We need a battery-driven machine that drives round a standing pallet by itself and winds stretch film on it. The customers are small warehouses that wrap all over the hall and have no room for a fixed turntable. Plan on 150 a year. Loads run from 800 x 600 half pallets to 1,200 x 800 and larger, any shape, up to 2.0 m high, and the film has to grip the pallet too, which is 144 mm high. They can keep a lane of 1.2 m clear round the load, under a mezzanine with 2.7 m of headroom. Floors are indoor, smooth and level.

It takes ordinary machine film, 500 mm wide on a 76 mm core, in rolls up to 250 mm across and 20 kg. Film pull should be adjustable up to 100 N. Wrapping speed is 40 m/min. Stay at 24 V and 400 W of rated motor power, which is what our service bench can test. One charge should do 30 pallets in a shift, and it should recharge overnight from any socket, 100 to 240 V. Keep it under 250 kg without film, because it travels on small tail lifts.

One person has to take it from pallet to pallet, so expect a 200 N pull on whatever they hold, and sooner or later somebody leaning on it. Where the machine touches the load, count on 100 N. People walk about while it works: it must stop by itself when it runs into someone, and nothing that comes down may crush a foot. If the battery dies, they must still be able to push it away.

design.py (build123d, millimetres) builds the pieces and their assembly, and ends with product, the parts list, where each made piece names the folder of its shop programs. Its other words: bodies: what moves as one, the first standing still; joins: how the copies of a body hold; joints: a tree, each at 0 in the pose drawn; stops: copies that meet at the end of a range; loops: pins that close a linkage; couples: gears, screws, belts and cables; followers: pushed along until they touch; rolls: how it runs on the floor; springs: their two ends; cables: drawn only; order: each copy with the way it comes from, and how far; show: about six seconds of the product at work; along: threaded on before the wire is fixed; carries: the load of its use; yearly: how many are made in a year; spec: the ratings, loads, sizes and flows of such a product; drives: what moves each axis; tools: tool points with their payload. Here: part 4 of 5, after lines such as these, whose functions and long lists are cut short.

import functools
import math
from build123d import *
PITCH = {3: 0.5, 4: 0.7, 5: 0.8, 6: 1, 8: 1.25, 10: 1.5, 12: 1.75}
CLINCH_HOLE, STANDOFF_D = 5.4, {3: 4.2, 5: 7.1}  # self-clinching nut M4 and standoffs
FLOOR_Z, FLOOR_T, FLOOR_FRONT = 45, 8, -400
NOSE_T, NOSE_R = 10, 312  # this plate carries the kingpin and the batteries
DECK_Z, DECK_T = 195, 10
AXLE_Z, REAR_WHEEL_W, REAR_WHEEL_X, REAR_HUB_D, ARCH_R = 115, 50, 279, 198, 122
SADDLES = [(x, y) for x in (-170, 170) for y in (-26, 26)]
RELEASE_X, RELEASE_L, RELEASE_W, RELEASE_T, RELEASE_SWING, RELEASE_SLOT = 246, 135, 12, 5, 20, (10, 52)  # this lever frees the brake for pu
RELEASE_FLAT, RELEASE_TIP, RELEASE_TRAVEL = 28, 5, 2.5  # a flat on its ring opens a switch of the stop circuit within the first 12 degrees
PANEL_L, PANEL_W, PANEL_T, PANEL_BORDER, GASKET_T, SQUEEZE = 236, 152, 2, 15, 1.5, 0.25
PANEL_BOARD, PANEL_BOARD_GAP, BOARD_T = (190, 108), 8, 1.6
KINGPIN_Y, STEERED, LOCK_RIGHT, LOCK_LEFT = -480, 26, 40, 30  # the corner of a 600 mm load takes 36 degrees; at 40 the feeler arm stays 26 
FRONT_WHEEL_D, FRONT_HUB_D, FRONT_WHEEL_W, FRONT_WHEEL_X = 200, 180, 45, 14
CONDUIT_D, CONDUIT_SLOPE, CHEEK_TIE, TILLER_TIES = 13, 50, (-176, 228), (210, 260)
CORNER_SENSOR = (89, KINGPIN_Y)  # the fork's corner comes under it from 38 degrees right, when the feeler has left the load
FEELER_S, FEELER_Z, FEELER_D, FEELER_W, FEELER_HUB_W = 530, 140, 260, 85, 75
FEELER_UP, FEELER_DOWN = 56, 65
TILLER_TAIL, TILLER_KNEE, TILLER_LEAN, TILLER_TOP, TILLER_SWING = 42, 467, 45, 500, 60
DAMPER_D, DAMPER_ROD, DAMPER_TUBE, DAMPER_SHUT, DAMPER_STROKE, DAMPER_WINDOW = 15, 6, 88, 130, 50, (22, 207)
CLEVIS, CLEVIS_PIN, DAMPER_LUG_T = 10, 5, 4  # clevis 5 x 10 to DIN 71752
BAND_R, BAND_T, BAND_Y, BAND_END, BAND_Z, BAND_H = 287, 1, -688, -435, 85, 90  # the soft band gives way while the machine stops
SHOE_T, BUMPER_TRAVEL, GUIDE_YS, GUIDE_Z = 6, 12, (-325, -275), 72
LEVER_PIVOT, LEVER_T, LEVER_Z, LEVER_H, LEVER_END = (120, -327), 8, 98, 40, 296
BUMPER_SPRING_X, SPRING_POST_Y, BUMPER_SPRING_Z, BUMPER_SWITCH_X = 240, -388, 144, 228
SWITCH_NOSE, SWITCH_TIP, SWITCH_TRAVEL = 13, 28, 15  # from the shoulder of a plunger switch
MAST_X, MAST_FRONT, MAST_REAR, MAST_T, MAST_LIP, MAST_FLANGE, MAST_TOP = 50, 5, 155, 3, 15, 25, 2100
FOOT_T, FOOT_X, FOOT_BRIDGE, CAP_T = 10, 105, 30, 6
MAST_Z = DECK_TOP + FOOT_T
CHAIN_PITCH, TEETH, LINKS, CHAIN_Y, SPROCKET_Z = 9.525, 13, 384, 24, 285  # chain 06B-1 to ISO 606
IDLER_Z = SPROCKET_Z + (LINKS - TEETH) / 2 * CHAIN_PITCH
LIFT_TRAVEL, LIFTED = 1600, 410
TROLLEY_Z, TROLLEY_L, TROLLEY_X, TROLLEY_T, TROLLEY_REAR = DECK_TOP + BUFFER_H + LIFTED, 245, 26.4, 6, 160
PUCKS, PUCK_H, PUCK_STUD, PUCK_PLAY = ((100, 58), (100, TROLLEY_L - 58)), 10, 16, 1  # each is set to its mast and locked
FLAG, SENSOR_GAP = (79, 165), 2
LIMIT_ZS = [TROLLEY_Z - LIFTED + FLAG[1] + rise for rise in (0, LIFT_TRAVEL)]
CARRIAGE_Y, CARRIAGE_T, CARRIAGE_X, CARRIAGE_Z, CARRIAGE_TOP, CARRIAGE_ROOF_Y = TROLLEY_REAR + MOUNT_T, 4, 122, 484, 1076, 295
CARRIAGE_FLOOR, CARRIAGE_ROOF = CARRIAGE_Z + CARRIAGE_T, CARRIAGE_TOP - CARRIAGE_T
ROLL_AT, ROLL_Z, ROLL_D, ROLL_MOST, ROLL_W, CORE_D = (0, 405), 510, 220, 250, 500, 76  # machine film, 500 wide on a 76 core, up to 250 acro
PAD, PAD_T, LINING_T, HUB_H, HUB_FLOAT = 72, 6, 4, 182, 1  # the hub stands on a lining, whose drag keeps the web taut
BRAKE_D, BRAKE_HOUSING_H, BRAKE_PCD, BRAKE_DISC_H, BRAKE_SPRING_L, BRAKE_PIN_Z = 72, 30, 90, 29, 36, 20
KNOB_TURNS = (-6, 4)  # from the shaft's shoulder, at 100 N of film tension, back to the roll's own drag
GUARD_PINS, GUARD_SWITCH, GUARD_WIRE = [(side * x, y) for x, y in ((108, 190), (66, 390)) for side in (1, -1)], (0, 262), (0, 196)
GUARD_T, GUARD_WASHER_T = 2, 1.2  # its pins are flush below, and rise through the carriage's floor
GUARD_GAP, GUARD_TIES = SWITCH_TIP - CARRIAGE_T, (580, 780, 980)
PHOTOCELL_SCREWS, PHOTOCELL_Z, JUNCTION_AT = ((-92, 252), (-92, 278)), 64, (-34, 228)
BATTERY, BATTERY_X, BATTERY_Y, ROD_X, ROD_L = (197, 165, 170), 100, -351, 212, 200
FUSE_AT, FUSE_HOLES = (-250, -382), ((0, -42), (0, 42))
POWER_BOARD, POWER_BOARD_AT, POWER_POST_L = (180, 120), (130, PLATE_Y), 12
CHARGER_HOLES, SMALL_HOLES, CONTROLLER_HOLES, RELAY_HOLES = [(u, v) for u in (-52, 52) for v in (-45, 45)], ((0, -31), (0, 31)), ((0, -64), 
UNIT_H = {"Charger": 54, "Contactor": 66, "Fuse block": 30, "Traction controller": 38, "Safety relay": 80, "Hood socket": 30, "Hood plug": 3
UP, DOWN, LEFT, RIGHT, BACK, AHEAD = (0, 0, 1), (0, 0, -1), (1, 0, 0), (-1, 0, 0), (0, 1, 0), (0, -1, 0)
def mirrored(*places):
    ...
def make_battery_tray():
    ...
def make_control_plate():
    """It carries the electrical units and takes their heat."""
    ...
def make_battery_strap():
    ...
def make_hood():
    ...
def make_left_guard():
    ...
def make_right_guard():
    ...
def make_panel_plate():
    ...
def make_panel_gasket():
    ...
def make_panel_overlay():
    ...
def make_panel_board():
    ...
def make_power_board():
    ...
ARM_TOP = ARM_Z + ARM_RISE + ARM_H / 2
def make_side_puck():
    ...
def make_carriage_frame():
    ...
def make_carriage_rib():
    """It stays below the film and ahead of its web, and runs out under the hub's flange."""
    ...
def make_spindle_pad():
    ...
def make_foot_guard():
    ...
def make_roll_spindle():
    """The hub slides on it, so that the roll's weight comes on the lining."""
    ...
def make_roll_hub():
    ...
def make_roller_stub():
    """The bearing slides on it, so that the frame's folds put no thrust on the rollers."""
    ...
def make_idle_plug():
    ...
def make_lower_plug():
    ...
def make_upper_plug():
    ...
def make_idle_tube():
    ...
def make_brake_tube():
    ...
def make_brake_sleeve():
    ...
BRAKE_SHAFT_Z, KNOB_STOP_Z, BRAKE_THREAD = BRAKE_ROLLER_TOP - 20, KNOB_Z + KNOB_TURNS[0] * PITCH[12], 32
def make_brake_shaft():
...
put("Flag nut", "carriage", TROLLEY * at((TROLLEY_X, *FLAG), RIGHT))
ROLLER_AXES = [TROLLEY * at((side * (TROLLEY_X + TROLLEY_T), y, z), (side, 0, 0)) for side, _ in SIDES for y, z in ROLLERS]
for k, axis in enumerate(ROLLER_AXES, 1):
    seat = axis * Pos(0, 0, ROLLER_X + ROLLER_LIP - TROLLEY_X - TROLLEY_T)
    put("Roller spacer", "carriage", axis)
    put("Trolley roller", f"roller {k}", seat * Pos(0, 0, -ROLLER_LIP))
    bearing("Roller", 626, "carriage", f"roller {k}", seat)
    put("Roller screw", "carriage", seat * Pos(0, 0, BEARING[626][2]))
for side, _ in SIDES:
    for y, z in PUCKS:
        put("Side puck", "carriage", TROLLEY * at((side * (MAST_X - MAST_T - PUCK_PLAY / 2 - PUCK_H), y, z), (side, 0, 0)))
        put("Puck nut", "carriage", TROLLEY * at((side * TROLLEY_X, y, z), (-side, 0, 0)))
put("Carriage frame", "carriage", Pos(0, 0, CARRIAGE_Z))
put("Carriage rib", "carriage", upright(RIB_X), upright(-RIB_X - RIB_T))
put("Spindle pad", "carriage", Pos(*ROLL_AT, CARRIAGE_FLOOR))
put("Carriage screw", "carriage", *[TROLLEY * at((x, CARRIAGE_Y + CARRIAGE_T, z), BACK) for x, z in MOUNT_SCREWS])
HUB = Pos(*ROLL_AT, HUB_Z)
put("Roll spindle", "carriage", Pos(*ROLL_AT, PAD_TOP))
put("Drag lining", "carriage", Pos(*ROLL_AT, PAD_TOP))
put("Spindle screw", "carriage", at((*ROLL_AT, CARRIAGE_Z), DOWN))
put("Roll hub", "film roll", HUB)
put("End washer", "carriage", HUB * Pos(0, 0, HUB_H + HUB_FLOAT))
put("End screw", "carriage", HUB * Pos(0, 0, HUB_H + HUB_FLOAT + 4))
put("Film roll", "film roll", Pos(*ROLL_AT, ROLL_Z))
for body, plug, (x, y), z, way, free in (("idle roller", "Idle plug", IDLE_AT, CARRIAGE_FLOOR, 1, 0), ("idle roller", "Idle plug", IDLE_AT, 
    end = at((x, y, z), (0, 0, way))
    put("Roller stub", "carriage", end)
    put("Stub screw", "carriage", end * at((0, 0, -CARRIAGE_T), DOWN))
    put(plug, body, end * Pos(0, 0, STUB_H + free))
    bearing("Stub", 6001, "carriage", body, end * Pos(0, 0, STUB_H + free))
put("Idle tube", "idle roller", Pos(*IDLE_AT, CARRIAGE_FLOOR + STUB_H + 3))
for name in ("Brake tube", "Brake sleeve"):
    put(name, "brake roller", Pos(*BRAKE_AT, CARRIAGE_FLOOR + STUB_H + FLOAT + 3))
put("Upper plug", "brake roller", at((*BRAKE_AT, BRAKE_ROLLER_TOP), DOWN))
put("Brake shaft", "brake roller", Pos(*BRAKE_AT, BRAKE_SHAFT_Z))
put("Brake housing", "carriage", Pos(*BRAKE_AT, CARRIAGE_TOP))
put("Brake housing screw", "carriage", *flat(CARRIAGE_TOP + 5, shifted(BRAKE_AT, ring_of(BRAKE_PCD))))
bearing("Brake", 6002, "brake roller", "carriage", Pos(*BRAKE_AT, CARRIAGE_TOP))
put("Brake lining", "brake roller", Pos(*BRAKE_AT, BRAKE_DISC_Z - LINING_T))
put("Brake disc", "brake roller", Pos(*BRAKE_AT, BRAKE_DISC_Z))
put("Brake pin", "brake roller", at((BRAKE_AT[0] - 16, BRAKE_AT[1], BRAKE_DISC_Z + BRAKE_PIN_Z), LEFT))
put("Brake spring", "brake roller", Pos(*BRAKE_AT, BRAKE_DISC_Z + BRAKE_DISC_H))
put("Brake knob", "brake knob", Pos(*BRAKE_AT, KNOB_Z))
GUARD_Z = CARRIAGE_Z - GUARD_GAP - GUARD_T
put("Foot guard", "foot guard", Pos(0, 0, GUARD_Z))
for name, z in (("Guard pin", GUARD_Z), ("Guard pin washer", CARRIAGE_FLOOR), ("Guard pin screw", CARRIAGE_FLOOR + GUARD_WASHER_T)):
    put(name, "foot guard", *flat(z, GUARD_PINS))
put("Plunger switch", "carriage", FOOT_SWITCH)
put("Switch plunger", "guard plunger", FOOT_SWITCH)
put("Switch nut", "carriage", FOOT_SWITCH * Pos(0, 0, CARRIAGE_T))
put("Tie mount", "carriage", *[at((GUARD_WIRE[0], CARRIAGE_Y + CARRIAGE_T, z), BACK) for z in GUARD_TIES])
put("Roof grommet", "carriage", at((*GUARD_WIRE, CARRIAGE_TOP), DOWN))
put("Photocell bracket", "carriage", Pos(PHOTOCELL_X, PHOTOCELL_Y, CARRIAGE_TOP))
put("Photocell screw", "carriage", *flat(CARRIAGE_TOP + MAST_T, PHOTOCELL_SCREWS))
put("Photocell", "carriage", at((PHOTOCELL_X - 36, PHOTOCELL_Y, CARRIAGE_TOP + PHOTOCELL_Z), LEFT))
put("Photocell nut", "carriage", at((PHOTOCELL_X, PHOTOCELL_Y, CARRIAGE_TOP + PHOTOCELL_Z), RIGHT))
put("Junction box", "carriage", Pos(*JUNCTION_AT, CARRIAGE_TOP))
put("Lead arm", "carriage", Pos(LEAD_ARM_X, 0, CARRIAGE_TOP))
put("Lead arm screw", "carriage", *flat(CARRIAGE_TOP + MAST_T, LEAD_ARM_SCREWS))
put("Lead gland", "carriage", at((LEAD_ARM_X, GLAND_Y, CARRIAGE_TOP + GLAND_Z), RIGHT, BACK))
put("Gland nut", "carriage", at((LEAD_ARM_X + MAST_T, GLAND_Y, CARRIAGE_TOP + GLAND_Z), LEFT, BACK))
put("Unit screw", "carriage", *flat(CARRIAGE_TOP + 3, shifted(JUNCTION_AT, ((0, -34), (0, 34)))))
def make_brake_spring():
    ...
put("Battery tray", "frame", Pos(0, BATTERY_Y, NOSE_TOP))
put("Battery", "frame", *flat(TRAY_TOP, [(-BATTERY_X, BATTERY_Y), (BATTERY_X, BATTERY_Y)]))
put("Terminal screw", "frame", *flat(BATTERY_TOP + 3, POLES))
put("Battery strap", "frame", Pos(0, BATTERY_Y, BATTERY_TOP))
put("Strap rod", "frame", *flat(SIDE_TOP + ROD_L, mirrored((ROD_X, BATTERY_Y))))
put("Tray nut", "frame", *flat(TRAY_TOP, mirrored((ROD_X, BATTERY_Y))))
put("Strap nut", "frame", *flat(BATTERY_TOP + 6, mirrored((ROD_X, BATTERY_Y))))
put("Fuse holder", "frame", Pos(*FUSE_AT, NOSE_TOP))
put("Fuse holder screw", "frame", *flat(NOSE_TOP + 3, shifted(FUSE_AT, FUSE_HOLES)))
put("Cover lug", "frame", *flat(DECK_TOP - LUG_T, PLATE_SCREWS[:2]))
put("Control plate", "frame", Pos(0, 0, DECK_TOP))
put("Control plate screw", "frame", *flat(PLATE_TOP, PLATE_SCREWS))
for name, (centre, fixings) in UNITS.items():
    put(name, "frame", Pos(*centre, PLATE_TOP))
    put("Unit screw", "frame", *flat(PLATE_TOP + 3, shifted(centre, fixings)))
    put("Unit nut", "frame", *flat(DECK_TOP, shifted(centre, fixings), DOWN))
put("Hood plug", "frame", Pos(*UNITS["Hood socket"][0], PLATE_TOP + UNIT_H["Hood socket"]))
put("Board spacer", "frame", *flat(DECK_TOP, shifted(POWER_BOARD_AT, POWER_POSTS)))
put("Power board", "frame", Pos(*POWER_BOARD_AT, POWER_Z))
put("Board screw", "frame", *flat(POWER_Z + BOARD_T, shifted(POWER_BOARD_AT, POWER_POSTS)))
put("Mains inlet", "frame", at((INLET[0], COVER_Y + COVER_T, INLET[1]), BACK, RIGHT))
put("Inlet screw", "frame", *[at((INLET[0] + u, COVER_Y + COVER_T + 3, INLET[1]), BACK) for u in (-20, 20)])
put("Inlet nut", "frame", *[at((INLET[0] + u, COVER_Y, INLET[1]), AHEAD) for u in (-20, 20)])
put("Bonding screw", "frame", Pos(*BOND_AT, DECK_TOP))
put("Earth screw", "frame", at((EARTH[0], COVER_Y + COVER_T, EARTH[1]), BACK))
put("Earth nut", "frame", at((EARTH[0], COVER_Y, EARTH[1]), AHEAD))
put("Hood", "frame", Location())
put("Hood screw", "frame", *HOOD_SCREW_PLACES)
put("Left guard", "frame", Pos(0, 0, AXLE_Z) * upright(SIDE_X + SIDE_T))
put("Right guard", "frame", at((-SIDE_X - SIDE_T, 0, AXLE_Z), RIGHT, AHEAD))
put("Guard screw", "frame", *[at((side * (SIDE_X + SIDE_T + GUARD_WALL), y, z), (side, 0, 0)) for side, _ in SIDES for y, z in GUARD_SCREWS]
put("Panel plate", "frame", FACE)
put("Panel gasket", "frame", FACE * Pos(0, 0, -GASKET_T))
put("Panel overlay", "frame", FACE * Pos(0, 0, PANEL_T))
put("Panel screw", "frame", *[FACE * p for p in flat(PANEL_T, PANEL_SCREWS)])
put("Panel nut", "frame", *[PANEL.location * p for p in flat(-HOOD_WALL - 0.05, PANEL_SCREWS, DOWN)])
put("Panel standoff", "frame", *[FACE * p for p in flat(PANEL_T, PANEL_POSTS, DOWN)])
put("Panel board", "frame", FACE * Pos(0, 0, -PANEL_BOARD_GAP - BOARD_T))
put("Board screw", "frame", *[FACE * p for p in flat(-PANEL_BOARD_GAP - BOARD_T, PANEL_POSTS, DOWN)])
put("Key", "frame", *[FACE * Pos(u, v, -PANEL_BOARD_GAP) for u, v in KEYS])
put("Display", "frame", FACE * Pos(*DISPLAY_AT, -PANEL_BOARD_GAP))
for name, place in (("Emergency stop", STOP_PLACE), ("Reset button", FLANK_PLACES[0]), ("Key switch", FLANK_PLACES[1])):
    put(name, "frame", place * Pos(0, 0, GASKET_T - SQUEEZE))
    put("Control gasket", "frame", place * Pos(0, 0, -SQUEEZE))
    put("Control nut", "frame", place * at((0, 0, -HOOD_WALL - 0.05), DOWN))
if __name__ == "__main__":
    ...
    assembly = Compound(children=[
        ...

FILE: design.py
        *copies("Roller screw", button_screw(6, 16)),  # Roller screw
        *copies("Side puck", make_side_puck()),  # Side puck
        *copies("Puck nut", thin_nut(8, 13, 4)),  # Puck nut
        *copies("Carriage frame", make_carriage_frame()),  # Carriage frame
        *copies("Carriage rib", make_carriage_rib()),  # Carriage rib
        *copies("Spindle pad", make_spindle_pad()),  # Spindle pad
        *copies("Carriage screw", cap_screw(8, 12)),  # Carriage screw
        *copies("Roll spindle", make_roll_spindle()),  # Roll spindle
        *copies("Drag lining", ring(BRAKE_D - 2, 36, LINING_T)),  # Drag lining
        *copies("Spindle screw", cap_screw(10, 25)),  # Spindle screw
        *copies("Roll hub", make_roll_hub()),  # Roll hub
        *copies("Film roll", ring(ROLL_D, CORE_D, ROLL_W)),  # Film roll
        *copies("Roller stub", make_roller_stub()),  # Roller stub
        *copies("Stub screw", cap_screw(6, 14)),  # Stub screw
        *copies("Idle plug", make_idle_plug()),  # Idle plug
        *copies("Lower plug", make_lower_plug()),  # Lower plug
        *copies("Upper plug", make_upper_plug()),  # Upper plug
        *copies("Idle tube", make_idle_tube()),  # Idle tube
        *copies("Brake tube", make_brake_tube()),  # Brake tube
        *copies("Stub inner ring", inner_ring(6001)),  # Stub inner ring
        *copies("Stub outer ring", outer_ring(6001)),  # Stub outer ring
        *copies("Brake sleeve", make_brake_sleeve()),  # Brake sleeve

        *copies("Brake shaft", make_brake_shaft()),  # Brake shaft
        *copies("Brake housing", make_brake_housing()),  # Brake housing
        *copies("Brake housing screw", cap_screw(5, 10)),  # Brake housing screw
        *copies("Brake inner ring", inner_ring(6002)),  # Brake inner ring
        *copies("Brake outer ring", outer_ring(6002)),  # Brake outer ring
        *copies("Brake lining", ring(BRAKE_D - 2, 36, LINING_T)),  # Brake lining
        *copies("Brake disc", make_brake_disc()),  # Brake disc
        *copies("Brake pin", ring(4, 2.4, 32)),  # Brake pin
        *copies("Brake spring", make_brake_spring()),  # Brake spring
        *copies("Brake knob", make_brake_knob()),  # Brake knob
        *copies("Foot guard", make_foot_guard()),  # Foot guard
        *copies("Guard pin", ring(STANDOFF_D[5], 5, CARRIAGE_FLOOR - GUARD_Z)),  # Guard pin
        *copies("Guard pin washer", ring(15, 5.3, GUARD_WASHER_T)),  # Guard pin washer
        *copies("Guard pin screw", button_screw(5, 10)),  # Guard pin screw
        *copies("Roof grommet", grommet(12, CARRIAGE_T)),  # Roof grommet
        *copies("Photocell bracket", make_photocell_bracket()),  # Photocell bracket
        *copies("Photocell screw", button_screw(5, 8)),  # Photocell screw
        *copies("Photocell", barrel_sensor(18, 58, 0)),  # Photocell
        *copies("Photocell nut", thin_nut(18, 24, 4)),  # Photocell nut
        *copies("Junction box", boxed_unit((40, 54, 28), (24, 78), ((0, -34), (0, 34)))),  # Junction box
        *copies("Lead arm", make_lead_arm()),  # Lead arm
        *copies("Lead arm screw", button_screw(5, 8)),  # Lead arm screw
        *copies("Lead gland", make_lead_gland()),  # Lead gland
        *copies("Gland nut", thin_nut(16, 22, 5)),  # Gland nut
        *copies("Unit screw", cap_screw(4, 8)),  # Unit screw
        *copies("Unit nut", make_clinch_nut()),  # Unit nut
        *copies("Battery tray", make_battery_tray()),  # Battery tray
        *copies("Battery", make_battery()),  # Battery
        *copies("Terminal screw", cap_screw(6, 10)),  # Terminal screw
        *copies("Battery strap", make_battery_strap()),  # Battery strap
        *copies("Strap rod", pin(6, ROD_L, DOWN)),  # Strap rod
        *copies("Tray nut", nut(6)),  # Tray nut
        *copies("Strap nut", nut(6, 1.8)),  # Strap nut
        *copies("Control plate", make_control_plate()),  # Control plate
        *copies("Control plate screw", button_screw(6, 10)),  # Control plate screw
        *copies("Charger", make_charger()),  # Charger
        *copies("Fuse holder", boxed_unit((26, 68, 24), (16, 96), FUSE_HOLES)),  # Fuse holder
        *copies("Fuse holder screw", cap_screw(4, 10)),  # Fuse holder screw
        *copies("Fuse block", boxed_unit((44, 48, UNIT_H["Fuse block"]), (16, 72), SMALL_HOLES)),  # Fuse block
        *copies("Contactor", make_contactor()),  # Contactor
        *copies("Traction controller", boxed_unit((72, 114, UNIT_H["Traction controller"]), (72, 140), CONTROLLER_HOLES)),  # Traction controller
        *copies("Hood socket", boxed_unit((30, 48, UNIT_H["Hood socket"]), (16, 72), SMALL_HOLES)),  # Hood socket
        *copies("Hood plug", make_hood_plug()),  # Hood plug
        *copies("Safety relay", boxed_unit((23, 90, UNIT_H["Safety relay"]), (16, 114), RELAY_HOLES)),  # Safety relay
        *copies("Board spacer", ring(STANDOFF_D[3], 3, POWER_POST_L)),  # Board spacer
        *copies("Power board", make_power_board()),  # Power board
        *copies("Board screw", button_screw(3, 6)),  # Board screw
        *copies("Mains inlet", make_inlet()),  # Mains inlet
        *copies("Inlet screw", button_screw(3, 8)),  # Inlet screw
        *copies("Inlet nut", nut(3)),  # Inlet nut
        *copies("Bonding screw", button_screw(5, 8)),  # Bonding screw
        *copies("Earth screw", button_screw(4, 10)),  # Earth screw
        *copies("Earth nut", nut(4)),  # Earth nut
        *copies("Hood", make_hood()),  # Hood
        *copies("Hood screw", button_screw(5, 12)),  # Hood screw
        *copies("Left guard", make_left_guard()),  # Left guard
        *copies("Right guard", make_right_guard()),  # Right guard
        *copies("Guard screw", button_screw(5, 12)),  # Guard screw
        *copies("Panel plate", make_panel_plate()),  # Panel plate
        *copies("Panel overlay", make_panel_overlay()),  # Panel overlay
        *copies("Panel gasket", make_panel_gasket()),  # Panel gasket
        *copies("Panel screw", button_screw(4, 12)),  # Panel screw
        *copies("Panel nut", nut(4)),  # Panel nut
        *copies("Panel standoff", ring(STANDOFF_D[3], 3, PANEL_BOARD_GAP + PANEL_T)),  # Panel standoff
        *copies("Panel board", make_panel_board()),  # Panel board
        *copies("Key", make_key()),  # Key
        *copies("Display", make_display()),  # Display
        *copies("Emergency stop", make_emergency_stop()),  # Emergency stop
        *copies("Reset button", make_reset_button()),  # Reset button
        *copies("Key switch", make_key_switch()),  # Key switch
        *copies("Control gasket", ring(29, 22, GASKET_T)),  # Control gasket
        *copies("Control nut", thin_nut(22, 27, 5)),  # Control nut
    ])

STEEL, FREE_CUTTING, ALUMINIUM = "mild steel S235", "free-cutting steel 11SMnPb30", "aluminium 6061-T6"
BLUE, YELLOW, ZINC, WHITE, BLACK, RUBBER, TREAD = "#0b3aa5 paint", "#f2cf08 plastic", "zinc steel", "#e8e6df plastic", "black plastic", "black rubber", "#1b2660 rubber"
TRANSAXLE = "DC gear motor 24 V 300 W as a transaxle, 26:1, with differential, and spring-applied brake with varistor, hand release and release switch with two normally closed contacts"
GEARMOTOR = "DC worm gear motor 24 V 100 W, 65:1, self-locking, with Hall encoder"
REAR_WHEEL, FRONT_WHEEL = "drive wheel 230 x 50, polyurethane on nylon, with a steel hub, bore 20 with keyway", "wheel 200 x 45, polyurethane on nylon"
FEELER_WHEEL = "pneumatic wheel 260 x 85"
DAMPER = "hydraulic damper 15 x 50 stroke, 800 N, damped inward and adjustable, with a clevis 5 x 10 at each end"
PLUNGER_SWITCH, SONAR_UNIT = "panel plunger limit switch M12, 15 mm travel, opens after 1 mm, 24 V, two normally closed contacts", "ultrasonic obstacle sensor 24 V"
LIGHT = "stack light 70 mm, 24 V 4 W, three LED tiers and buzzer"
LINING, HOOD_CONNECTOR = "friction lining 70 x 36 x 4", "latching plug and socket, 16 ways, 24 V 6 A"


def made(material, finish, **more):
    return {"material": material, "finish": finish, **more}


def bought(what, finish=None, grams=None, **more):
    return {"bought": what, **({"finish": finish, "grams": grams} if finish else {}), **more}


def plated(size):
    return {"bought": size, "finish": ZINC}


def thread(male, d, start, way, length, pitch=None):
    return {"male": male, "d": d, "pitch": pitch or PITCH[d], "from": start, "to": Vector(start) + Vector(way) * length}


PIECES = {
    "Floor plate": made(STEEL, BLUE, threads=[thread(False, 6, (x, y, 0), UP, FLOOR_T) for x, y in mirrored((BUMPER_SPRING_X, SPRING_POST_Y))]),
    "Side plate": made(STEEL, BLUE),
    "Front bulkhead": made(STEEL, BLUE),
    "Middle bulkhead": made(STEEL, BLUE),
    "Rear bulkhead": made(STEEL, BLUE),
    "Mast deck": made(STEEL, BLUE),
    "Nose deck": made(STEEL, BLUE, threads=[*[thread(False, 6, (x, y, 0), UP, NOSE_T) for x, y in mirrored((ROD_X, BATTERY_Y))], thread(False, 12, (*CORNER_SENSOR, 0), UP, NOSE_T, 1)]),
    "Left rear cover": made(STEEL, BLUE),
    "Right rear cover": made(STEEL, BLUE),
    "Deck grommet": bought("rubber grommet 32 x 10", RUBBER, 6, material="rubber"),
    "Cover screw": plated("ISO7380 M5x10"),
    "Counterweight": made(STEEL, "black paint"),
    "Counterweight screw": plated("ISO4762 M10x110"),
    "Tail lug": made(STEEL, BLUE),
    "Tail screw": bought("shoulder screw ISO 7379 12 x 20, M10", "blackened steel", 42, threads=[thread(True, 10, (0, 0, 0), DOWN, 16)]),
    "Tail roller": bought("nylon roller 50 x 19.5, bore 12", WHITE, 41, material="PA6"),
    "Transaxle": bought(TRANSAXLE, "aluminium", 5800, threads=[thread(False, 8, (x, y, DECK_Z - AXLE_Z), DOWN, 20) for x, y in SADDLES]),
    "Drive motor": bought(TRANSAXLE, "black paint", 4300),
    "Drive brake": bought(TRANSAXLE, ZINC, 1100),
    "Release lever": bought(TRANSAXLE, ZINC, 90),
    "Release switch": bought(TRANSAXLE, BLACK, 6),
    "Release plunger": bought(TRANSAXLE, "steel", 1),
    "Half shaft": bought(TRANSAXLE, "steel", 720, threads=[thread(False, 8, (0, 0, HALF_SHAFT_L), DOWN, 22)]),
    "Transaxle screw": plated("ISO4762 M8x25"),
    "Wheel key": bought("parallel key DIN 6885 6x6x32", "steel", 9),
    "Rear hub": bought(REAR_WHEEL, "steel", 345),
    "Rear wheel": bought(REAR_WHEEL, WHITE, 1200, material="PA6"),
    "Rear tread": bought(REAR_WHEEL, TREAD, 620),
    "Wheel washer": bought("large washer 8.4 x 30 x 2.5", ZINC, 13),
    "Wheel screw": plated("ISO7380 M8x20"),
    "Kingpin housing": made(FREE_CUTTING, ZINC),
    "Housing screw": plated("ISO4762 M8x20"),
    "Kingpin inner ring": bought("BEARING 6206"),
    "Kingpin outer ring": bought("BEARING 6206"),
    "Kingpin spacer": made(FREE_CUTTING, ZINC),
    "Kingpin": made("steel C45", ZINC),
    "End washer": made(FREE_CUTTING, ZINC),
    "End screw": plated("ISO4762 M10x20"),
    "Kingpin screw": plated("ISO4762 M8x16"),
    "Fork top": made(STEEL, BLUE),
    "Left fork side": made(STEEL, BLUE),
    "Right fork side": made(STEEL, BLUE),
    "Anchor plate": made(STEEL, BLUE),
    "Tiller cheek": made(STEEL, BLUE),
    "Lock pin": made(STEEL, BLUE),
    "Conduit fitting": bought("conduit fitting M16 x 1.5 for corrugated conduit 13", BLACK, 8, threads=[thread(True, 16, (0, 0, 0), DOWN, 10, 1.5)]),
    "Conduit nut": bought("lock nut M16 x 1.5", BLACK, 2, threads=[thread(False, 16, (0, 0, 0), UP, 5, 1.5)]),
    "Conduit clip": bought("P-clip 13 for M5", BLACK, 2),
    "Clip screw": plated("ISO7380 M5x8"),
    "Corner sensor": bought("inductive sensor M12, range 4 mm, 24 V, normally closed, with angled plug", "#4a4a52 plastic", 40, threads=[thread(True, 12, (0, 0, 0), UP, 58, 1)]),
    "Anchor bolt": bought("socket head cap screw M8 x 40, fully threaded", ZINC, 19, threads=[thread(True, 8, (0, 0, 0), DOWN, 40)]),
    "Rear anchor bolt": plated("ISO4017 M8x40"),
    "Anchor nut": plated("ISO4032 M8"),
    "Anchor lock nut": plated("ISO7040 M8"),
    "Front axle": made(FREE_CUTTING, ZINC),
    "Front wheel": bought(FRONT_WHEEL, WHITE, 800, material="PA6"),
    "Front tread": bought(FRONT_WHEEL, TREAD, 300),
    "Front wheel inner ring": bought("BEARING 6202"),
    "Front wheel outer ring": bought("BEARING 6202"),
    "Wheel spacer": made(FREE_CUTTING, ZINC),
    "Axle shim": bought("shim washer DIN 988 15 x 21 x 0.5", "steel", 0.7),
    "Axle ring": made(FREE_CUTTING, ZINC),
    "Axle screw": plated("ISO7380 M8x20"),
    "Feeler arm": made(STEEL, BLUE),
    "Arm flange": made(STEEL, BLUE),
    "Arm screw": plated("ISO4762 M8x16"),
    "Feeler boss": made(STEEL, BLUE),
    "Clamp lever": bought("adjustable clamping lever M8 x 22", BLACK, 45, threads=[thread(True, 8, (0, 0, 0), UP, 22)]),
    "Feeler stem": made("stainless steel 303", "stainless steel"),
    "Feeler knob": bought("star knob 60 with stud M8 x 14", BLACK, 48, threads=[thread(True, 8, (0, 0, 0), DOWN, 14)]),
    "Feeler collar": made(FREE_CUTTING, ZINC),
    "Feeler rim": bought(FEELER_WHEEL, "#c4c4c0 plastic", 350),
    "Feeler tyre": bought(FEELER_WHEEL, "#2e2b29 rubber", 950),
    "Feeler inner ring": bought("BEARING 6200"),
    "Feeler outer ring": bought("BEARING 6200"),
    "Feeler spacer": made(FREE_CUTTING, ZINC),
    "Feeler bolt": plated("ISO4762 M10x130"),
    "Tiller stem": made(STEEL, BLUE),
    "Tiller sleeve": made(STEEL, BLUE),
    "Bolt sleeve": made(STEEL, BLUE),
    "Heel block": made(STEEL, BLUE),
    "Button box": made(STEEL, BLUE),
    "Box end": made(STEEL, BLUE),
    "Box lid": made(STEEL, BLUE),
    "Box lid screw": plated("ISO7380 M4x6"),
    "Handle loop": made(STEEL, BLUE),
    "Drive button": bought("push button 16 mm, 24 V, three normally open contacts, 42 deep with its terminals", BLACK, 14, threads=[thread(True, 16, (0, 0, 0), DOWN, 14, 1)]),
    "Button nut": bought("ring nut M16 x 1", BLACK, 1, threads=[thread(False, 16, (0, 0, 0), UP, 4, 1)]),
    "Tiller pin": made(FREE_CUTTING, ZINC),
    "Stop pin": made(FREE_CUTTING, ZINC),
    "Nose roller": made("PA6", WHITE),
    "Nose roller screw": plated("ISO4762 M8x80"),
    "Nose roller nut": plated("ISO7040 M8"),
    "Tiller bush": bought("flanged polymer bush 14 x 16 x 17", BLACK, 1.4, material="acetal (POM)"),
    "Pivot washer": bought("washer ISO 7093 M6", ZINC, 2.8),
    "Pivot screw": plated("ISO7380 M6x12"),
    "Pivot shim": bought("shim washer DIN 988 14 x 20 x 0.5", "steel", 0.6),
    "Stop pin washer": bought("washer ISO 7093 M8", ZINC, 6),
    "Stop pin screw": plated("ISO7380 M8x16"),
    "Damper hanger": made(STEEL, BLUE),
    "Damper lug": made(STEEL, BLUE),
    "Damper": bought(DAMPER, "black paint", 65),
    "Damper rod": bought(DAMPER, "chrome", 28),
    "Clevis pin": bought("clevis pin 5 x 13 with groove", ZINC, 2.5),
    "Pin clip": bought("DIN6799 4", flexible=True),
    "Back stop": bought("stop screw M8 x 70 with rubber buffer", ZINC, 40, threads=[thread(True, 8, (0, 0, -19), DOWN, BACK_STOP_L - 7)]),
    "Back stop nut": plated("ISO4032 M8"),
    "Upper spring bolt": plated("ISO4017 M8x90"),
    "Lower spring bolt": plated("ISO4017 M8x40"),
    "Spring bolt nut": plated("ISO4032 M8"),
    "Spring bolt lock nut": plated("ISO7040 M8"),
    "Tiller grommet": bought("rubber grommet 18 x 2", RUBBER, 1, material="rubber"),
    "Tie mount": bought("adhesive cable tie mount 20 x 20", WHITE, 1),
    "Conduit tie": bought("cable tie 4 x 100", WHITE, 0.4, material="PA6"),
    "Bumper band": made("stainless spring steel 301", "stainless steel"),
    "Bumper shoe": made(STEEL, BLUE),
    "Band screw": plated("ISO7380 M6x8"),
    "Rub block": made(ALUMINIUM, "aluminium"),
    "Rub block screw": plated("ISO4762 M5x16"),
    "Guide bush": made("brass C360", "brass"),
    "Guide screw": plated("ISO7380 M8x50"),
    "Guide inner ring": bought("BEARING 698"),
    "Guide outer ring": bought("BEARING 698"),
    "Guide washer": made("brass C360", "brass"),
    "Guide nut": plated("ISO7040 M8"),
    "Lever post": made("brass C360", "brass"),
    "Lever washer": bought("washer ISO 7093 M8", ZINC, 6),
    "Lever screw": plated("ISO4762 M8x100"),
    "Lever boss": made(STEEL, BLUE),
    "Bumper lever": made(STEEL, BLUE),
    "Lever peg": plated("ISO4762 M5x20"),
    "Peg nut": plated("ISO4032 M5"),
    "Striker screw": plated("ISO4017 M6x25"),
    "Striker nut": plated("ISO4032 M6"),
    "Spring post": plated("ISO4762 M6x100"),
    "Spring post nut": plated("ISO4032 M6"),
    "Plunger switch": bought(PLUNGER_SWITCH, BLACK, 55, threads=[thread(True, 12, (0, 0, 0), UP, SWITCH_NOSE, 1)]),
    "Switch plunger": bought(PLUNGER_SWITCH, "steel", 9),
    "Switch nut": plated("ISO4035 M12x1"),
    "Steering spring": made("spring steel", "blackened steel"),
    "Tiller spring": made("spring steel", ZINC),
    "Bumper spring": made("spring steel", ZINC),
    "Mast foot": made(STEEL, BLUE),
    "Left mast side": made(STEEL, BLUE, threads=[thread(False, 12, (0, FLAG[0], z - MAST_Z), RIGHT, MAST_T, 1) for z in LIMIT_ZS]),
    "Right mast side": made(STEEL, BLUE),
    "Mast face": made(STEEL, BLUE),
    "Mast cap": made(STEEL, BLUE),
    "Cap lug": made(STEEL, BLUE),
    "Cap screw": plated("ISO7380 M5x16"),
    "Motor plate": made(STEEL, BLUE),
    "Lead bracket": made(STEEL, BLUE),
    "Cover lug": made(STEEL, BLUE),
    "Chain cover": made("aluminium 6063-T6", BLUE),
    "Chain cover screw": plated("ISO7380 M6x8"),
    "Left wire tube": bought("self-adhesive PVC trunking 12 x 12 with lid, 1844 long, notched for two grommets", WHITE, 108, material="PVC"),
    "Right wire tube": bought("self-adhesive PVC trunking 12 x 12 with lid, 1297 long, notched for two grommets", WHITE, 76, material="PVC"),
    "Lead hook": bought("cable support loop 50 of round wire, with eye M5", ZINC, 55),
    "Lead clip": bought("P-clip 6 for M5, rubber lined", BLACK, 2),
    "Lead hook screw": plated("ISO7380 M5x12"),
    "Lead hook nut": plated("ISO4032 M5"),
    "Mast screw": plated("ISO4762 M10x20"),
    "Mast grommet": bought("rubber membrane grommet 18 x 3", RUBBER, 2, material="rubber"),
    "Lift buffer": bought("rubber buffer 25 x 25 with stud M6", RUBBER, 22, threads=[thread(True, 6, (0, 0, 0), DOWN, 6)]),
    "Lift gearbox": bought(GEARMOTOR, "aluminium", 1300),
    "Lift motor": bought(GEARMOTOR, "black paint", 1900),
    "Lift encoder": bought(GEARMOTOR, BLACK, 60),
    "Lift shaft": bought(GEARMOTOR, "steel", 180, threads=[thread(False, 5, (0, 0, SPROCKET_L - 0.5), DOWN, 14)]),
    "Gearmotor screw": plated("ISO4762 M6x14"),
    "Drive sprocket": bought("sprocket 06B-1, 13 teeth, bore 14 with keyway", "steel", 75),
    "Sprocket key": bought("parallel key DIN 6885 5x5x14", "steel", 3),
    "Sprocket washer": bought("large washer 5.3 x 20 x 1.5", ZINC, 3),
    "Sprocket screw": plated("ISO7380 M5x12"),
    "Idler sprocket": bought("idler sprocket 06B-1, 13 teeth, hub 28, bore 22", "steel", 42),
    "Idler inner ring": bought("BEARING 6900"),
    "Idler outer ring": bought("BEARING 6900"),
    "Idler spacer": made(FREE_CUTTING, ZINC),
    "Idler screw": plated("ISO4762 M10x40"),
    "Tensioner": made(STEEL, BLUE),
    "Jack screw": plated("ISO4762 M6x35"),
    "Chain": bought(f"roller chain 06B-1, {LINKS} links with the two connecting links that close it", "blackened steel", 1500),
    "Sonar bracket": made(STEEL, ZINC),
    "Bracket screw": plated("ISO7380 M3x6"),
    "Obstacle sensor": bought(SONAR_UNIT, "#6fb58a plastic", 85, threads=[thread(False, 4, (0, v, 0), UP, 10) for v in (-12, 12)]),
    "Transducer": bought(SONAR_UNIT, "#e8e6c8 plastic", 10),
    "Sensor screw": plated("ISO7380 M4x10"),
    "Limit sensor": bought("inductive limit sensor M12, range 4 mm, 24 V, normally closed, with angled plug", "#4a4a52 plastic", 40, threads=[thread(True, 12, (0, 0, 0), UP, 58, 1)]),
    "Sensor nut": plated("ISO4035 M12x1"),
    "Light base": bought(LIGHT, "#9a9c9e plastic", 210, threads=[thread(True, 20, (0, 0, 0), DOWN, CAP_T, 1.5)]),
    "Red tier": bought(LIGHT, "#d8232a plastic", 70),
    "Clear tier": bought(LIGHT, "#d9d9d6 plastic", 70),
    "Green tier": bought(LIGHT, "#3fb457 plastic", 70),
    "Light cap": bought(LIGHT, "#9a9c9e plastic", 15),
    "Trolley cheek": made(STEEL, BLUE),
    "Trolley rib": made(STEEL, BLUE),
    "Trolley plate": made(STEEL, BLUE),
    "Chain link": bought("connecting link 06B-1 with A2 attachment", "blackened steel", 2.4),
    "Link screw": plated("ISO4762 M3x10"),
    "Link bar": made(STEEL, ZINC),
    "Link bar screw": plated("ISO4762 M6x16"),
    "Limit flag": plated("ISO4762 M8x16"),
    "Flag nut": plated("ISO7040 M8"),
    "Roller spacer": made(FREE_CUTTING, ZINC),
    "Trolley roller": made("PA6", WHITE),
    "Roller inner ring": bought("BEARING 626"),
    "Roller outer ring": bought("BEARING 626"),
    "Roller screw": plated("ISO7380 M6x16"),
    "Side puck": bought("adjustable nylon glide 20 x 10 with stud M8 x 16", WHITE, 10, threads=[thread(True, 8, (0, 0, 0), DOWN, PUCK_STUD)]),
    "Puck nut": plated("ISO4035 M8"),
    "Carriage frame": made(STEEL, BLUE),
    "Carriage rib": made(STEEL, BLUE),
    "Spindle pad": made(STEEL, BLUE),
    "Carriage screw": plated("ISO4762 M8x12"),
    "Roll spindle": made(FREE_CUTTING, ZINC),
    "Drag lining": bought(LINING, "#2b2622 plastic", 20),
    "Spindle screw": plated("ISO4762 M10x25"),
    "Roll hub": made("acetal (POM)", WHITE),
    "Film roll": bought("stretch film roll 500 x 220 on a 76 core", "#e6dfd0 plastic", 16000, prop=True),
    "Roller stub": made(FREE_CUTTING, ZINC),
    "Stub screw": plated("ISO4762 M6x14"),
    "Idle plug": made(ALUMINIUM, "aluminium"),
    "Lower plug": made(ALUMINIUM, "aluminium"),
    "Upper plug": made(ALUMINIUM, "aluminium"),
    "Idle tube": made(ALUMINIUM, "aluminium"),
    "Brake tube": made(ALUMINIUM, "aluminium"),
    "Stub inner ring": bought("BEARING 6001"),
    "Stub outer ring": bought("BEARING 6001"),
    "Brake sleeve": made("rubber NBR", RUBBER),
    "Brake shaft": made(FREE_CUTTING, ZINC, threads=[thread(True, 12, (0, 0, KNOB_STOP_Z + 4 - BRAKE_SHAFT_Z), UP, BRAKE_THREAD)]),
    "Brake housing": made(FREE_CUTTING, ZINC),
    "Brake housing screw": plated("ISO4762 M5x10"),
    "Brake inner ring": bought("BEARING 6002"),
    "Brake outer ring": bought("BEARING 6002"),
    "Brake lining": bought(LINING, "#2b2622 plastic", 20),
    "Brake disc": made(FREE_CUTTING, "blackened steel"),
    "Brake pin": bought("spring pin ISO 8752 4 x 32", "blackened steel", 2),
    "Brake spring": made("spring steel", ZINC),
    "Brake knob": bought("star knob 75 with through thread M12", BLACK, 95, threads=[thread(False, 12, (0, 0, 0), UP, 33)]),
    "Foot guard": made(STEEL, "#f2cf08 paint"),
    "Guard pin": bought("STANDOFF M5x30"),
    "Guard pin washer": bought("washer ISO 7093 M5", ZINC, 1.5),
    "Guard pin screw": plated("ISO7380 M5x10"),
    "Roof grommet": bought("rubber grommet 12 x 4", RUBBER, 1, material="rubber"),
    "Photocell bracket": made(STEEL, ZINC, threads=[thread(False, 18, (0, 0, PHOTOCELL_Z), LEFT, MAST_T, 1)]),
    "Photocell screw": plated("ISO7380 M5x8"),
    "Photocell": bought("diffuse photocell M18, 24 V", "chrome", 45, threads=[thread(True, 18, (0, 0, 0), UP, 58, 1)]),
    "Photocell nut": bought("sensor nut M18 x 1", "chrome", 7, threads=[thread(False, 18, (0, 0, 0), UP, 4, 1)]),
    "Junction box": bought("sensor junction box, two ports, 24 V", "grey plastic", 60),
    "Lead arm": made(STEEL, ZINC),
    "Lead arm screw": plated("ISO7380 M5x8"),
    "Lead gland": bought("cable gland M16 x 1.5 with spiral bend protection, for cable 4 to 8", BLACK, 10, threads=[thread(True, 16, (0, 0, 0), DOWN, 10, 1.5)]),
    "Gland nut": bought("lock nut M16 x 1.5", BLACK, 2, threads=[thread(False, 16, (0, 0, 0), UP, 5, 1.5)]),
    "Unit screw": plated("ISO4762 M4x8"),
    "Unit nut": bought("CLINCH M4"),
    "Battery tray": made(STEEL, ZINC),
    "Battery": bought("sealed lead-acid battery 12 V 45 Ah, M6 terminals", "#3a3c3f plastic", 14500, threads=[thread(False, 6, (x, y, BATTERY[2] + 3), DOWN, 12) for x, y in TERMINALS]),
    "Terminal screw": plated("ISO4762 M6x10"),
    "Battery strap": made(STEEL, ZINC),
    "Strap rod": bought("ROD M6x200"),
    "Tray nut": plated("ISO4032 M6"),
    "Strap nut": plated("ISO7040 M6"),
    "Control plate": made("aluminium 5052-H32", "aluminium"),
    "Control plate screw": plated("ISO7380 M6x10"),
    "Charger": bought("battery charger 100-240 V to 24 V 6 A, with mains fuse and drive interlock", "aluminium", 1100),
    "Fuse holder": bought("midi fuse holder with fuse 40 A", BLACK, 60),
    "Fuse holder screw": plated("ISO4762 M4x10"),
    "Fuse block": bought("blade fuse block with cover, three separate ways, fuses 5 A, 10 A and 10 A", BLACK, 60),
    "Contactor": bought("contactor 24 V 80 A", BLACK, 220),
    "Traction controller": bought("motor controller 24 V, 20 A continuous and 70 A peak, on an aluminium base, with ramp, current limit, speed compensation and a protected brake output", BLACK, 300),
    "Hood socket": bought(HOOD_CONNECTOR, "grey plastic", 35),
    "Hood plug": bought(HOOD_CONNECTOR, "grey plastic", 25),
    "Safety relay": bought("safety relay 24 V, two channels, three output contacts, manual reset", "#e8c21a plastic", 180),
    "Board spacer": bought("STANDOFF M3x12"),
    "Power board": made("FR4", "green plastic"),
    "Board screw": plated("ISO7380 M3x6"),
    "Mains inlet": bought("appliance inlet IEC 60320 C14, 250 V 10 A, with insulating boot", BLACK, 14),
    "Inlet screw": plated("ISO7380 M3x8"),
    "Inlet nut": plated("ISO4032 M3"),
    "Bonding screw": plated("ISO7380 M5x8"),
    "Earth screw": plated("ISO7380 M4x10"),
    "Earth nut": plated("ISO4032 M4"),
    "Hood": made("ABS", YELLOW),
    "Hood screw": plated("ISO7380 M5x12"),
    "Left guard": made("ABS", YELLOW),
    "Right guard": made("ABS", YELLOW),
    "Guard screw": plated("ISO7380 M5x12"),
    "Panel plate": made("aluminium 5052-H32", BLUE),
    "Panel overlay": made("PET", YELLOW),
    "Panel gasket": made("rubber EPDM", RUBBER),
    "Panel screw": plated("ISO7380 M4x12"),
    "Panel nut": plated("ISO4032 M4"),
    "Panel standoff": bought("STANDOFF M3x10"),
    "Panel board": made("FR4", "green plastic"),
    "Key": bought("tactile key switch 12 x 12 with round cap", "#2c3050 plastic", 2),
    "Display": bought("graphic LCD module 128 x 64, 5 V, SPI", "#4d5660 plastic", 22),
    "Emergency stop": bought("emergency stop button 22 mm, head 60, two normally closed contacts", "#d0231c plastic", 60, threads=[thread(True, 22, (0, 0, 0), DOWN, 14, 1)]),
    "Reset button": bought("push button 22 mm, 24 V, normally open", BLACK, 30, threads=[thread(True, 22, (0, 0, 0), DOWN, 14, 1)]),
    "Key switch": bought("key switch 22 mm, 24 V 6 A, three positions: off, on, and raise with spring return", BLACK, 55, threads=[thread(True, 22, (0, 0, 0), DOWN, 14, 1)]),
    "Control gasket": bought("sealing washer EPDM 22 x 29 x 1.5", RUBBER, 1, material="rubber EPDM"),
    "Control nut": bought("mounting nut M22 x 1", BLACK, 2, threads=[thread(False, 22, (0, 0, 0), UP, 5, 1)]),
}
for name, piece in PIECES.items():
    if "bought" not in piece:
        piece["folder"] = name.lower().replace(" ", "_")

def every(*names):
    """All copies of the pieces named; a name with a number is that one copy."""
    return [copy for name in names for copy in ([f"{name}-{k + 1}" for k in range(len(PLACES[name]))] if name in PLACES else [name])]


def place_of(copy):
    name, _, number = copy.rpartition("-")
    return PLACES[name][int(number) - 1]


def way_of(place, way=UP):
    return [round(v, 11) for v in (place * Pos(*way)).position - place.position]


def joined(kind, first, *others):
    return [[a, b, kind] for a in every(first) for b in every(*others)]


def paired(kind, first, second):
    """Copy by copy; where one piece has more copies, they go in equal runs to those of the other."""
    a, b = every(*first.split(", ")), every(*second.split(", "))
    return [[copy, b[k * len(b) // len(a)], kind] for k, copy in enumerate(a)]


# Welds are MIG fillets, laid in jigs before the powder coat. Screws in parts that turn or ride (wheels, axles, sprockets, rollers, trolley) go in with medium threadlocker.
JOINS = [
    *joined("weld", "Floor plate", "Side plate", "Front bulkhead", "Middle bulkhead"), *joined("weld", "Side plate", "Front bulkhead", "Rear bulkhead", "Nose deck"),
    *joined("weld", "Mast deck", "Middle bulkhead", "Rear bulkhead"), *joined("weld", "Front bulkhead", "Nose deck", "Cover lug-3", "Cover lug-4"), *joined("weld", "Rear bulkhead", "Tail lug"),
    *joined("weld", "Fork top", "Left fork side", "Right fork side", "Tiller cheek", "Anchor plate", "Lock pin", "Damper hanger"), *joined("weld", "Feeler arm", "Arm flange", "Feeler boss"),
    *joined("weld", "Tiller stem", "Tiller sleeve", "Bolt sleeve", "Heel block", "Damper lug", "Button box", "Handle loop"), *joined("weld", "Button box", "Box end"), *paired("weld", "Handle loop", "Box end"),
    *paired("weld", "Bumper lever", "Lever boss"),
    *[join for name in ("Mast foot", "Mast face") for join in joined("weld", name, "Left mast side", "Right mast side")], *paired("weld", "Cap lug", "Left mast side, Right mast side"),
    *joined("weld", "Mast face", "Mast foot", "Motor plate"), *joined("weld", "Right mast side", "Lead bracket"), *paired("weld", "Cover lug-1, Cover lug-2", "Mast foot, Mast cap"),
    *joined("weld", "Trolley cheek", "Trolley rib", "Trolley plate"), *joined("weld", "Carriage frame", "Carriage rib", "Spindle pad"), *joined("weld", "Spindle pad", "Carriage rib"),
    *paired("press", "Kingpin outer ring", "Kingpin housing"), *paired("press", "Front wheel outer ring", "Front wheel"), *paired("press", "Feeler outer ring", "Feeler rim"),
    *paired("press", "Idler outer ring", "Idler sprocket"), *paired("press", "Roller outer ring", "Trolley roller"),
    *paired("press", "Stub outer ring", "Idle plug, Lower plug"), *paired("press", "Brake outer ring", "Brake housing"), *paired("press", "Tiller bush", "Tiller sleeve"),
    *paired("press", "Brake pin", "Brake shaft"), *paired("press", "Panel standoff", "Panel plate"), *paired("press", "Board spacer, Unit nut", "Control plate"), *paired("press", "Guard pin", "Foot guard"),
    *paired("glue", "Idle plug", "Idle tube"), *joined("glue", "Brake tube", "Lower plug", "Upper plug", "Brake sleeve"), *paired("glue", "Brake shaft", "Upper plug"), *paired("glue", "Brake lining, Drag lining", "Brake disc, Spindle pad"),
    *joined("glue", "Panel plate", "Panel overlay", "Panel gasket"), *paired("glue", "Left wire tube, Right wire tube", "Left mast side, Right mast side"),
    *[[tie, base, "glue"] for tie, base in zip(every("Tie mount"), ["Tiller stem-1"] * len(TILLER_TIES) + ["Tiller cheek-2"] + ["Carriage frame-1"] * len(GUARD_TIES))],
    *joined("solder", "Panel board", "Key", "Display"), *paired("rests", "Film roll", "Roll hub"), *paired("tie", "Conduit tie", "Tie mount-1, Tie mount-2, Tie mount-3"),
]


def joint(name, kind, on, place, way=UP, moves=None, **more):
    return {"name": name, "type": kind, "on": on, "moves": moves or name, "at": place.position, "axis": way_of(place, way), **more}


LEVER_SWING = math.degrees(math.atan(BUMPER_TRAVEL / (BAND_R - SHOE_T - LEVER_PIVOT[0])))
GUARD_TRAVEL = GUARD_GAP - 10
JOINTS = [
    *[joint(f"{hand} wheel", "hinge", "frame", Pos(side * (REAR_WHEEL_X + REAR_WHEEL_W / 2), 0, AXLE_Z), LEFT) for side, hand in SIDES],
    *[joint(f"{hand} tail roller", "hinge", "frame", place_of(f"Tail roller-{k}")) for k, (_, hand) in enumerate(SIDES, 1)],
    joint("brake release", "hinge", "frame", place_of("Release lever-1"), range=[0, RELEASE_SWING], holds_by=["Drive brake-1", "Release lever-1"]),
    joint("release plunger", "slide", "frame", RELEASE_SWITCH, DOWN, range=[0, RELEASE_TRAVEL]),
    joint("steering", "hinge", "frame", KINGPIN, range=[STEERED - LOCK_RIGHT, STEERED + LOCK_LEFT], holds_by="load"),
    *[joint(f"{hand} front wheel", "hinge", "steering", STEER * Pos(side * (FRONT_WHEEL_X + FRONT_WHEEL_W / 2), 0, FRONT_WHEEL_D / 2), LEFT) for side, hand in SIDES],
    joint("feeler height", "slide", "steering", FEELER * Pos(0, 0, ARM_TOP), moves="feeler", range=[-FEELER_DOWN, FEELER_UP], holds_by=["Clamp lever-1", "Feeler stem-1"]),
    joint("feeler wheel", "hinge", "feeler", FEELER * Pos(0, 0, FEELER_Z)),
    joint("tiller", "hinge", "steering", TILLER, LEFT, range=[0, TILLER_SWING]),
    joint("nose roller", "hinge", "steering", place_of("Nose roller-1")),
    joint("damper", "hinge", "steering", place_of("Damper-1"), LEFT),
    joint("damper rod", "slide", "damper", place_of("Damper-1") * Pos(0, 0, DAMPER_TUBE), range=[-DAMPER_OUT, DAMPER_STROKE - DAMPER_OUT]),
    joint("bumper", "slide", "frame", Pos(0, GUIDE_YS[0], GUIDE_Z), BACK, range=[0, BUMPER_TRAVEL]),
    *[joint(f"{hand} lever", "hinge", "frame", Pos(side * LEVER_PIVOT[0], LEVER_PIVOT[1], LEVER_Z), (0, 0, side), range=[0, LEVER_SWING]) for side, hand in SIDES],
    *[joint(f"guide roller {k}", "hinge", "frame", place) for k, place in enumerate(PLACES["Guide outer ring"], 1)],
    *[joint(f"{name} plunger", "slide", body, place_of(f"Switch plunger-{k}"), DOWN, range=[0, SWITCH_TRAVEL]) for k, name, body in ((1, "left", "frame"), (2, "right", "frame"), (3, "guard", "carriage"))],
    joint("lift", "slide", "frame", TROLLEY * Pos(0, (MAST_FRONT + MAST_REAR) / 2, TROLLEY_L / 2), moves="carriage", range=[-LIFTED, LIFT_TRAVEL - LIFTED]),
    joint("sprocket", "hinge", "frame", Pos(0, CHAIN_Y, SPROCKET_Z), AHEAD),
    joint("idler", "hinge", "frame", Pos(0, CHAIN_Y, IDLER_Z), AHEAD),
    *[joint(f"roller {k}", "hinge", "carriage", place_of(f"Roller outer ring-{k}")) for k in range(1, len(ROLLER_AXES) + 1)],
    joint("film roll", "hinge", "carriage", HUB),
    joint("idle roller", "hinge", "carriage", place_of("Idle tube-1")),
    joint("brake roller", "hinge", "carriage", place_of("Brake tube-1"), holds_by=["Brake lining-1", "Brake housing-1"]),
    joint("brake knob", "screw", "brake roller", place_of("Brake knob-1"), pitch=PITCH[12], range=[360 * turns for turns in KNOB_TURNS]),
    joint("foot guard", "slide", "carriage", place_of("Foot guard-1") * Pos(*GUARD_SWITCH, 0), range=[0, GUARD_TRAVEL], holds_by="load"),
]
STOPS = [{"joint": name, "at": value, "between": pair} for name, value, *pair in (
    ("steering", STEERED - LOCK_RIGHT, "Lock pin-1", "Nose deck-1"), ("steering", STEERED + LOCK_LEFT, "Lock pin-1", "Nose deck-1"),
    ("feeler height", -FEELER_DOWN, "Feeler knob-1", "Feeler boss-1"), ("feeler height", FEELER_UP, "Feeler collar-1", "Feeler boss-1"),
    ("tiller", 0, "Tiller stem-1", "Back stop-1"), ("tiller", TILLER_SWING, "Tiller stem-1", "Stop pin-1"),
    ("bumper", 0, "Bumper shoe-1", "Guide outer ring-1"), ("bumper", BUMPER_TRAVEL, "Bumper shoe-1", "Guide outer ring-1"),
    ("lift", -LIFTED, "Trolley rib-1", "Lift buffer-1"), ("lift", LIFT_TRAVEL - LIFTED, "Trolley rib-2", "Lift buffer-2"),
    ("brake knob", 360 * KNOB_TURNS[0], "Brake knob-1", "Brake shaft-1"), ("foot guard", 0, "Guard pin washer-1", "Carriage frame-1"), ("foot guard", GUARD_TRAVEL, "Foot guard-1", "Spindle screw-1"))]


def step(names, way, travel, **more):
    return [{"put": every(*names.split(", ")), "from": way, "travel": travel, **more}]


def along(names, travel, sign=1):
    """Each copy comes along its own axis; those that come the same way go in together."""
    ways = {}
    for copy in every(*names.split(", ")):
        ways.setdefault(tuple(way_of(place_of(copy), (0, 0, sign))), []).append(copy)
    return [{"put": some, "from": way, "travel": travel} for way, some in ways.items()]


def group(name, first, steps, way=None, travel=None, **more):
    """Built aside, starting with first, and then brought in."""
    return [{"group": name, "steps": [{"put": every(*first.split(", "))}, *[s for some in steps for s in some]]}, {"put": [f"@{name}"], **({"from": way, "travel": travel} if way else {}), **more}]


def rings(name, *numbers):
    return ", ".join(f"{name} {part} ring-{k}" for k in numbers for part in ("inner", "outer"))


def pinned(k):
    """A pin of the damper and its clip, both brought up from below."""
    return [{"put": [f"Clevis pin-{k}"], "path": [way_of(STEER, (CLEVIS + 4, 0, 0)), [0, 0, -150]]}, *step(f"Pin clip-{k}", DOWN, 150)]


FORK_LEFT, FORK_RIGHT, FORK_AHEAD = (way_of(STEER, way) for way in (LEFT, RIGHT, AHEAD))
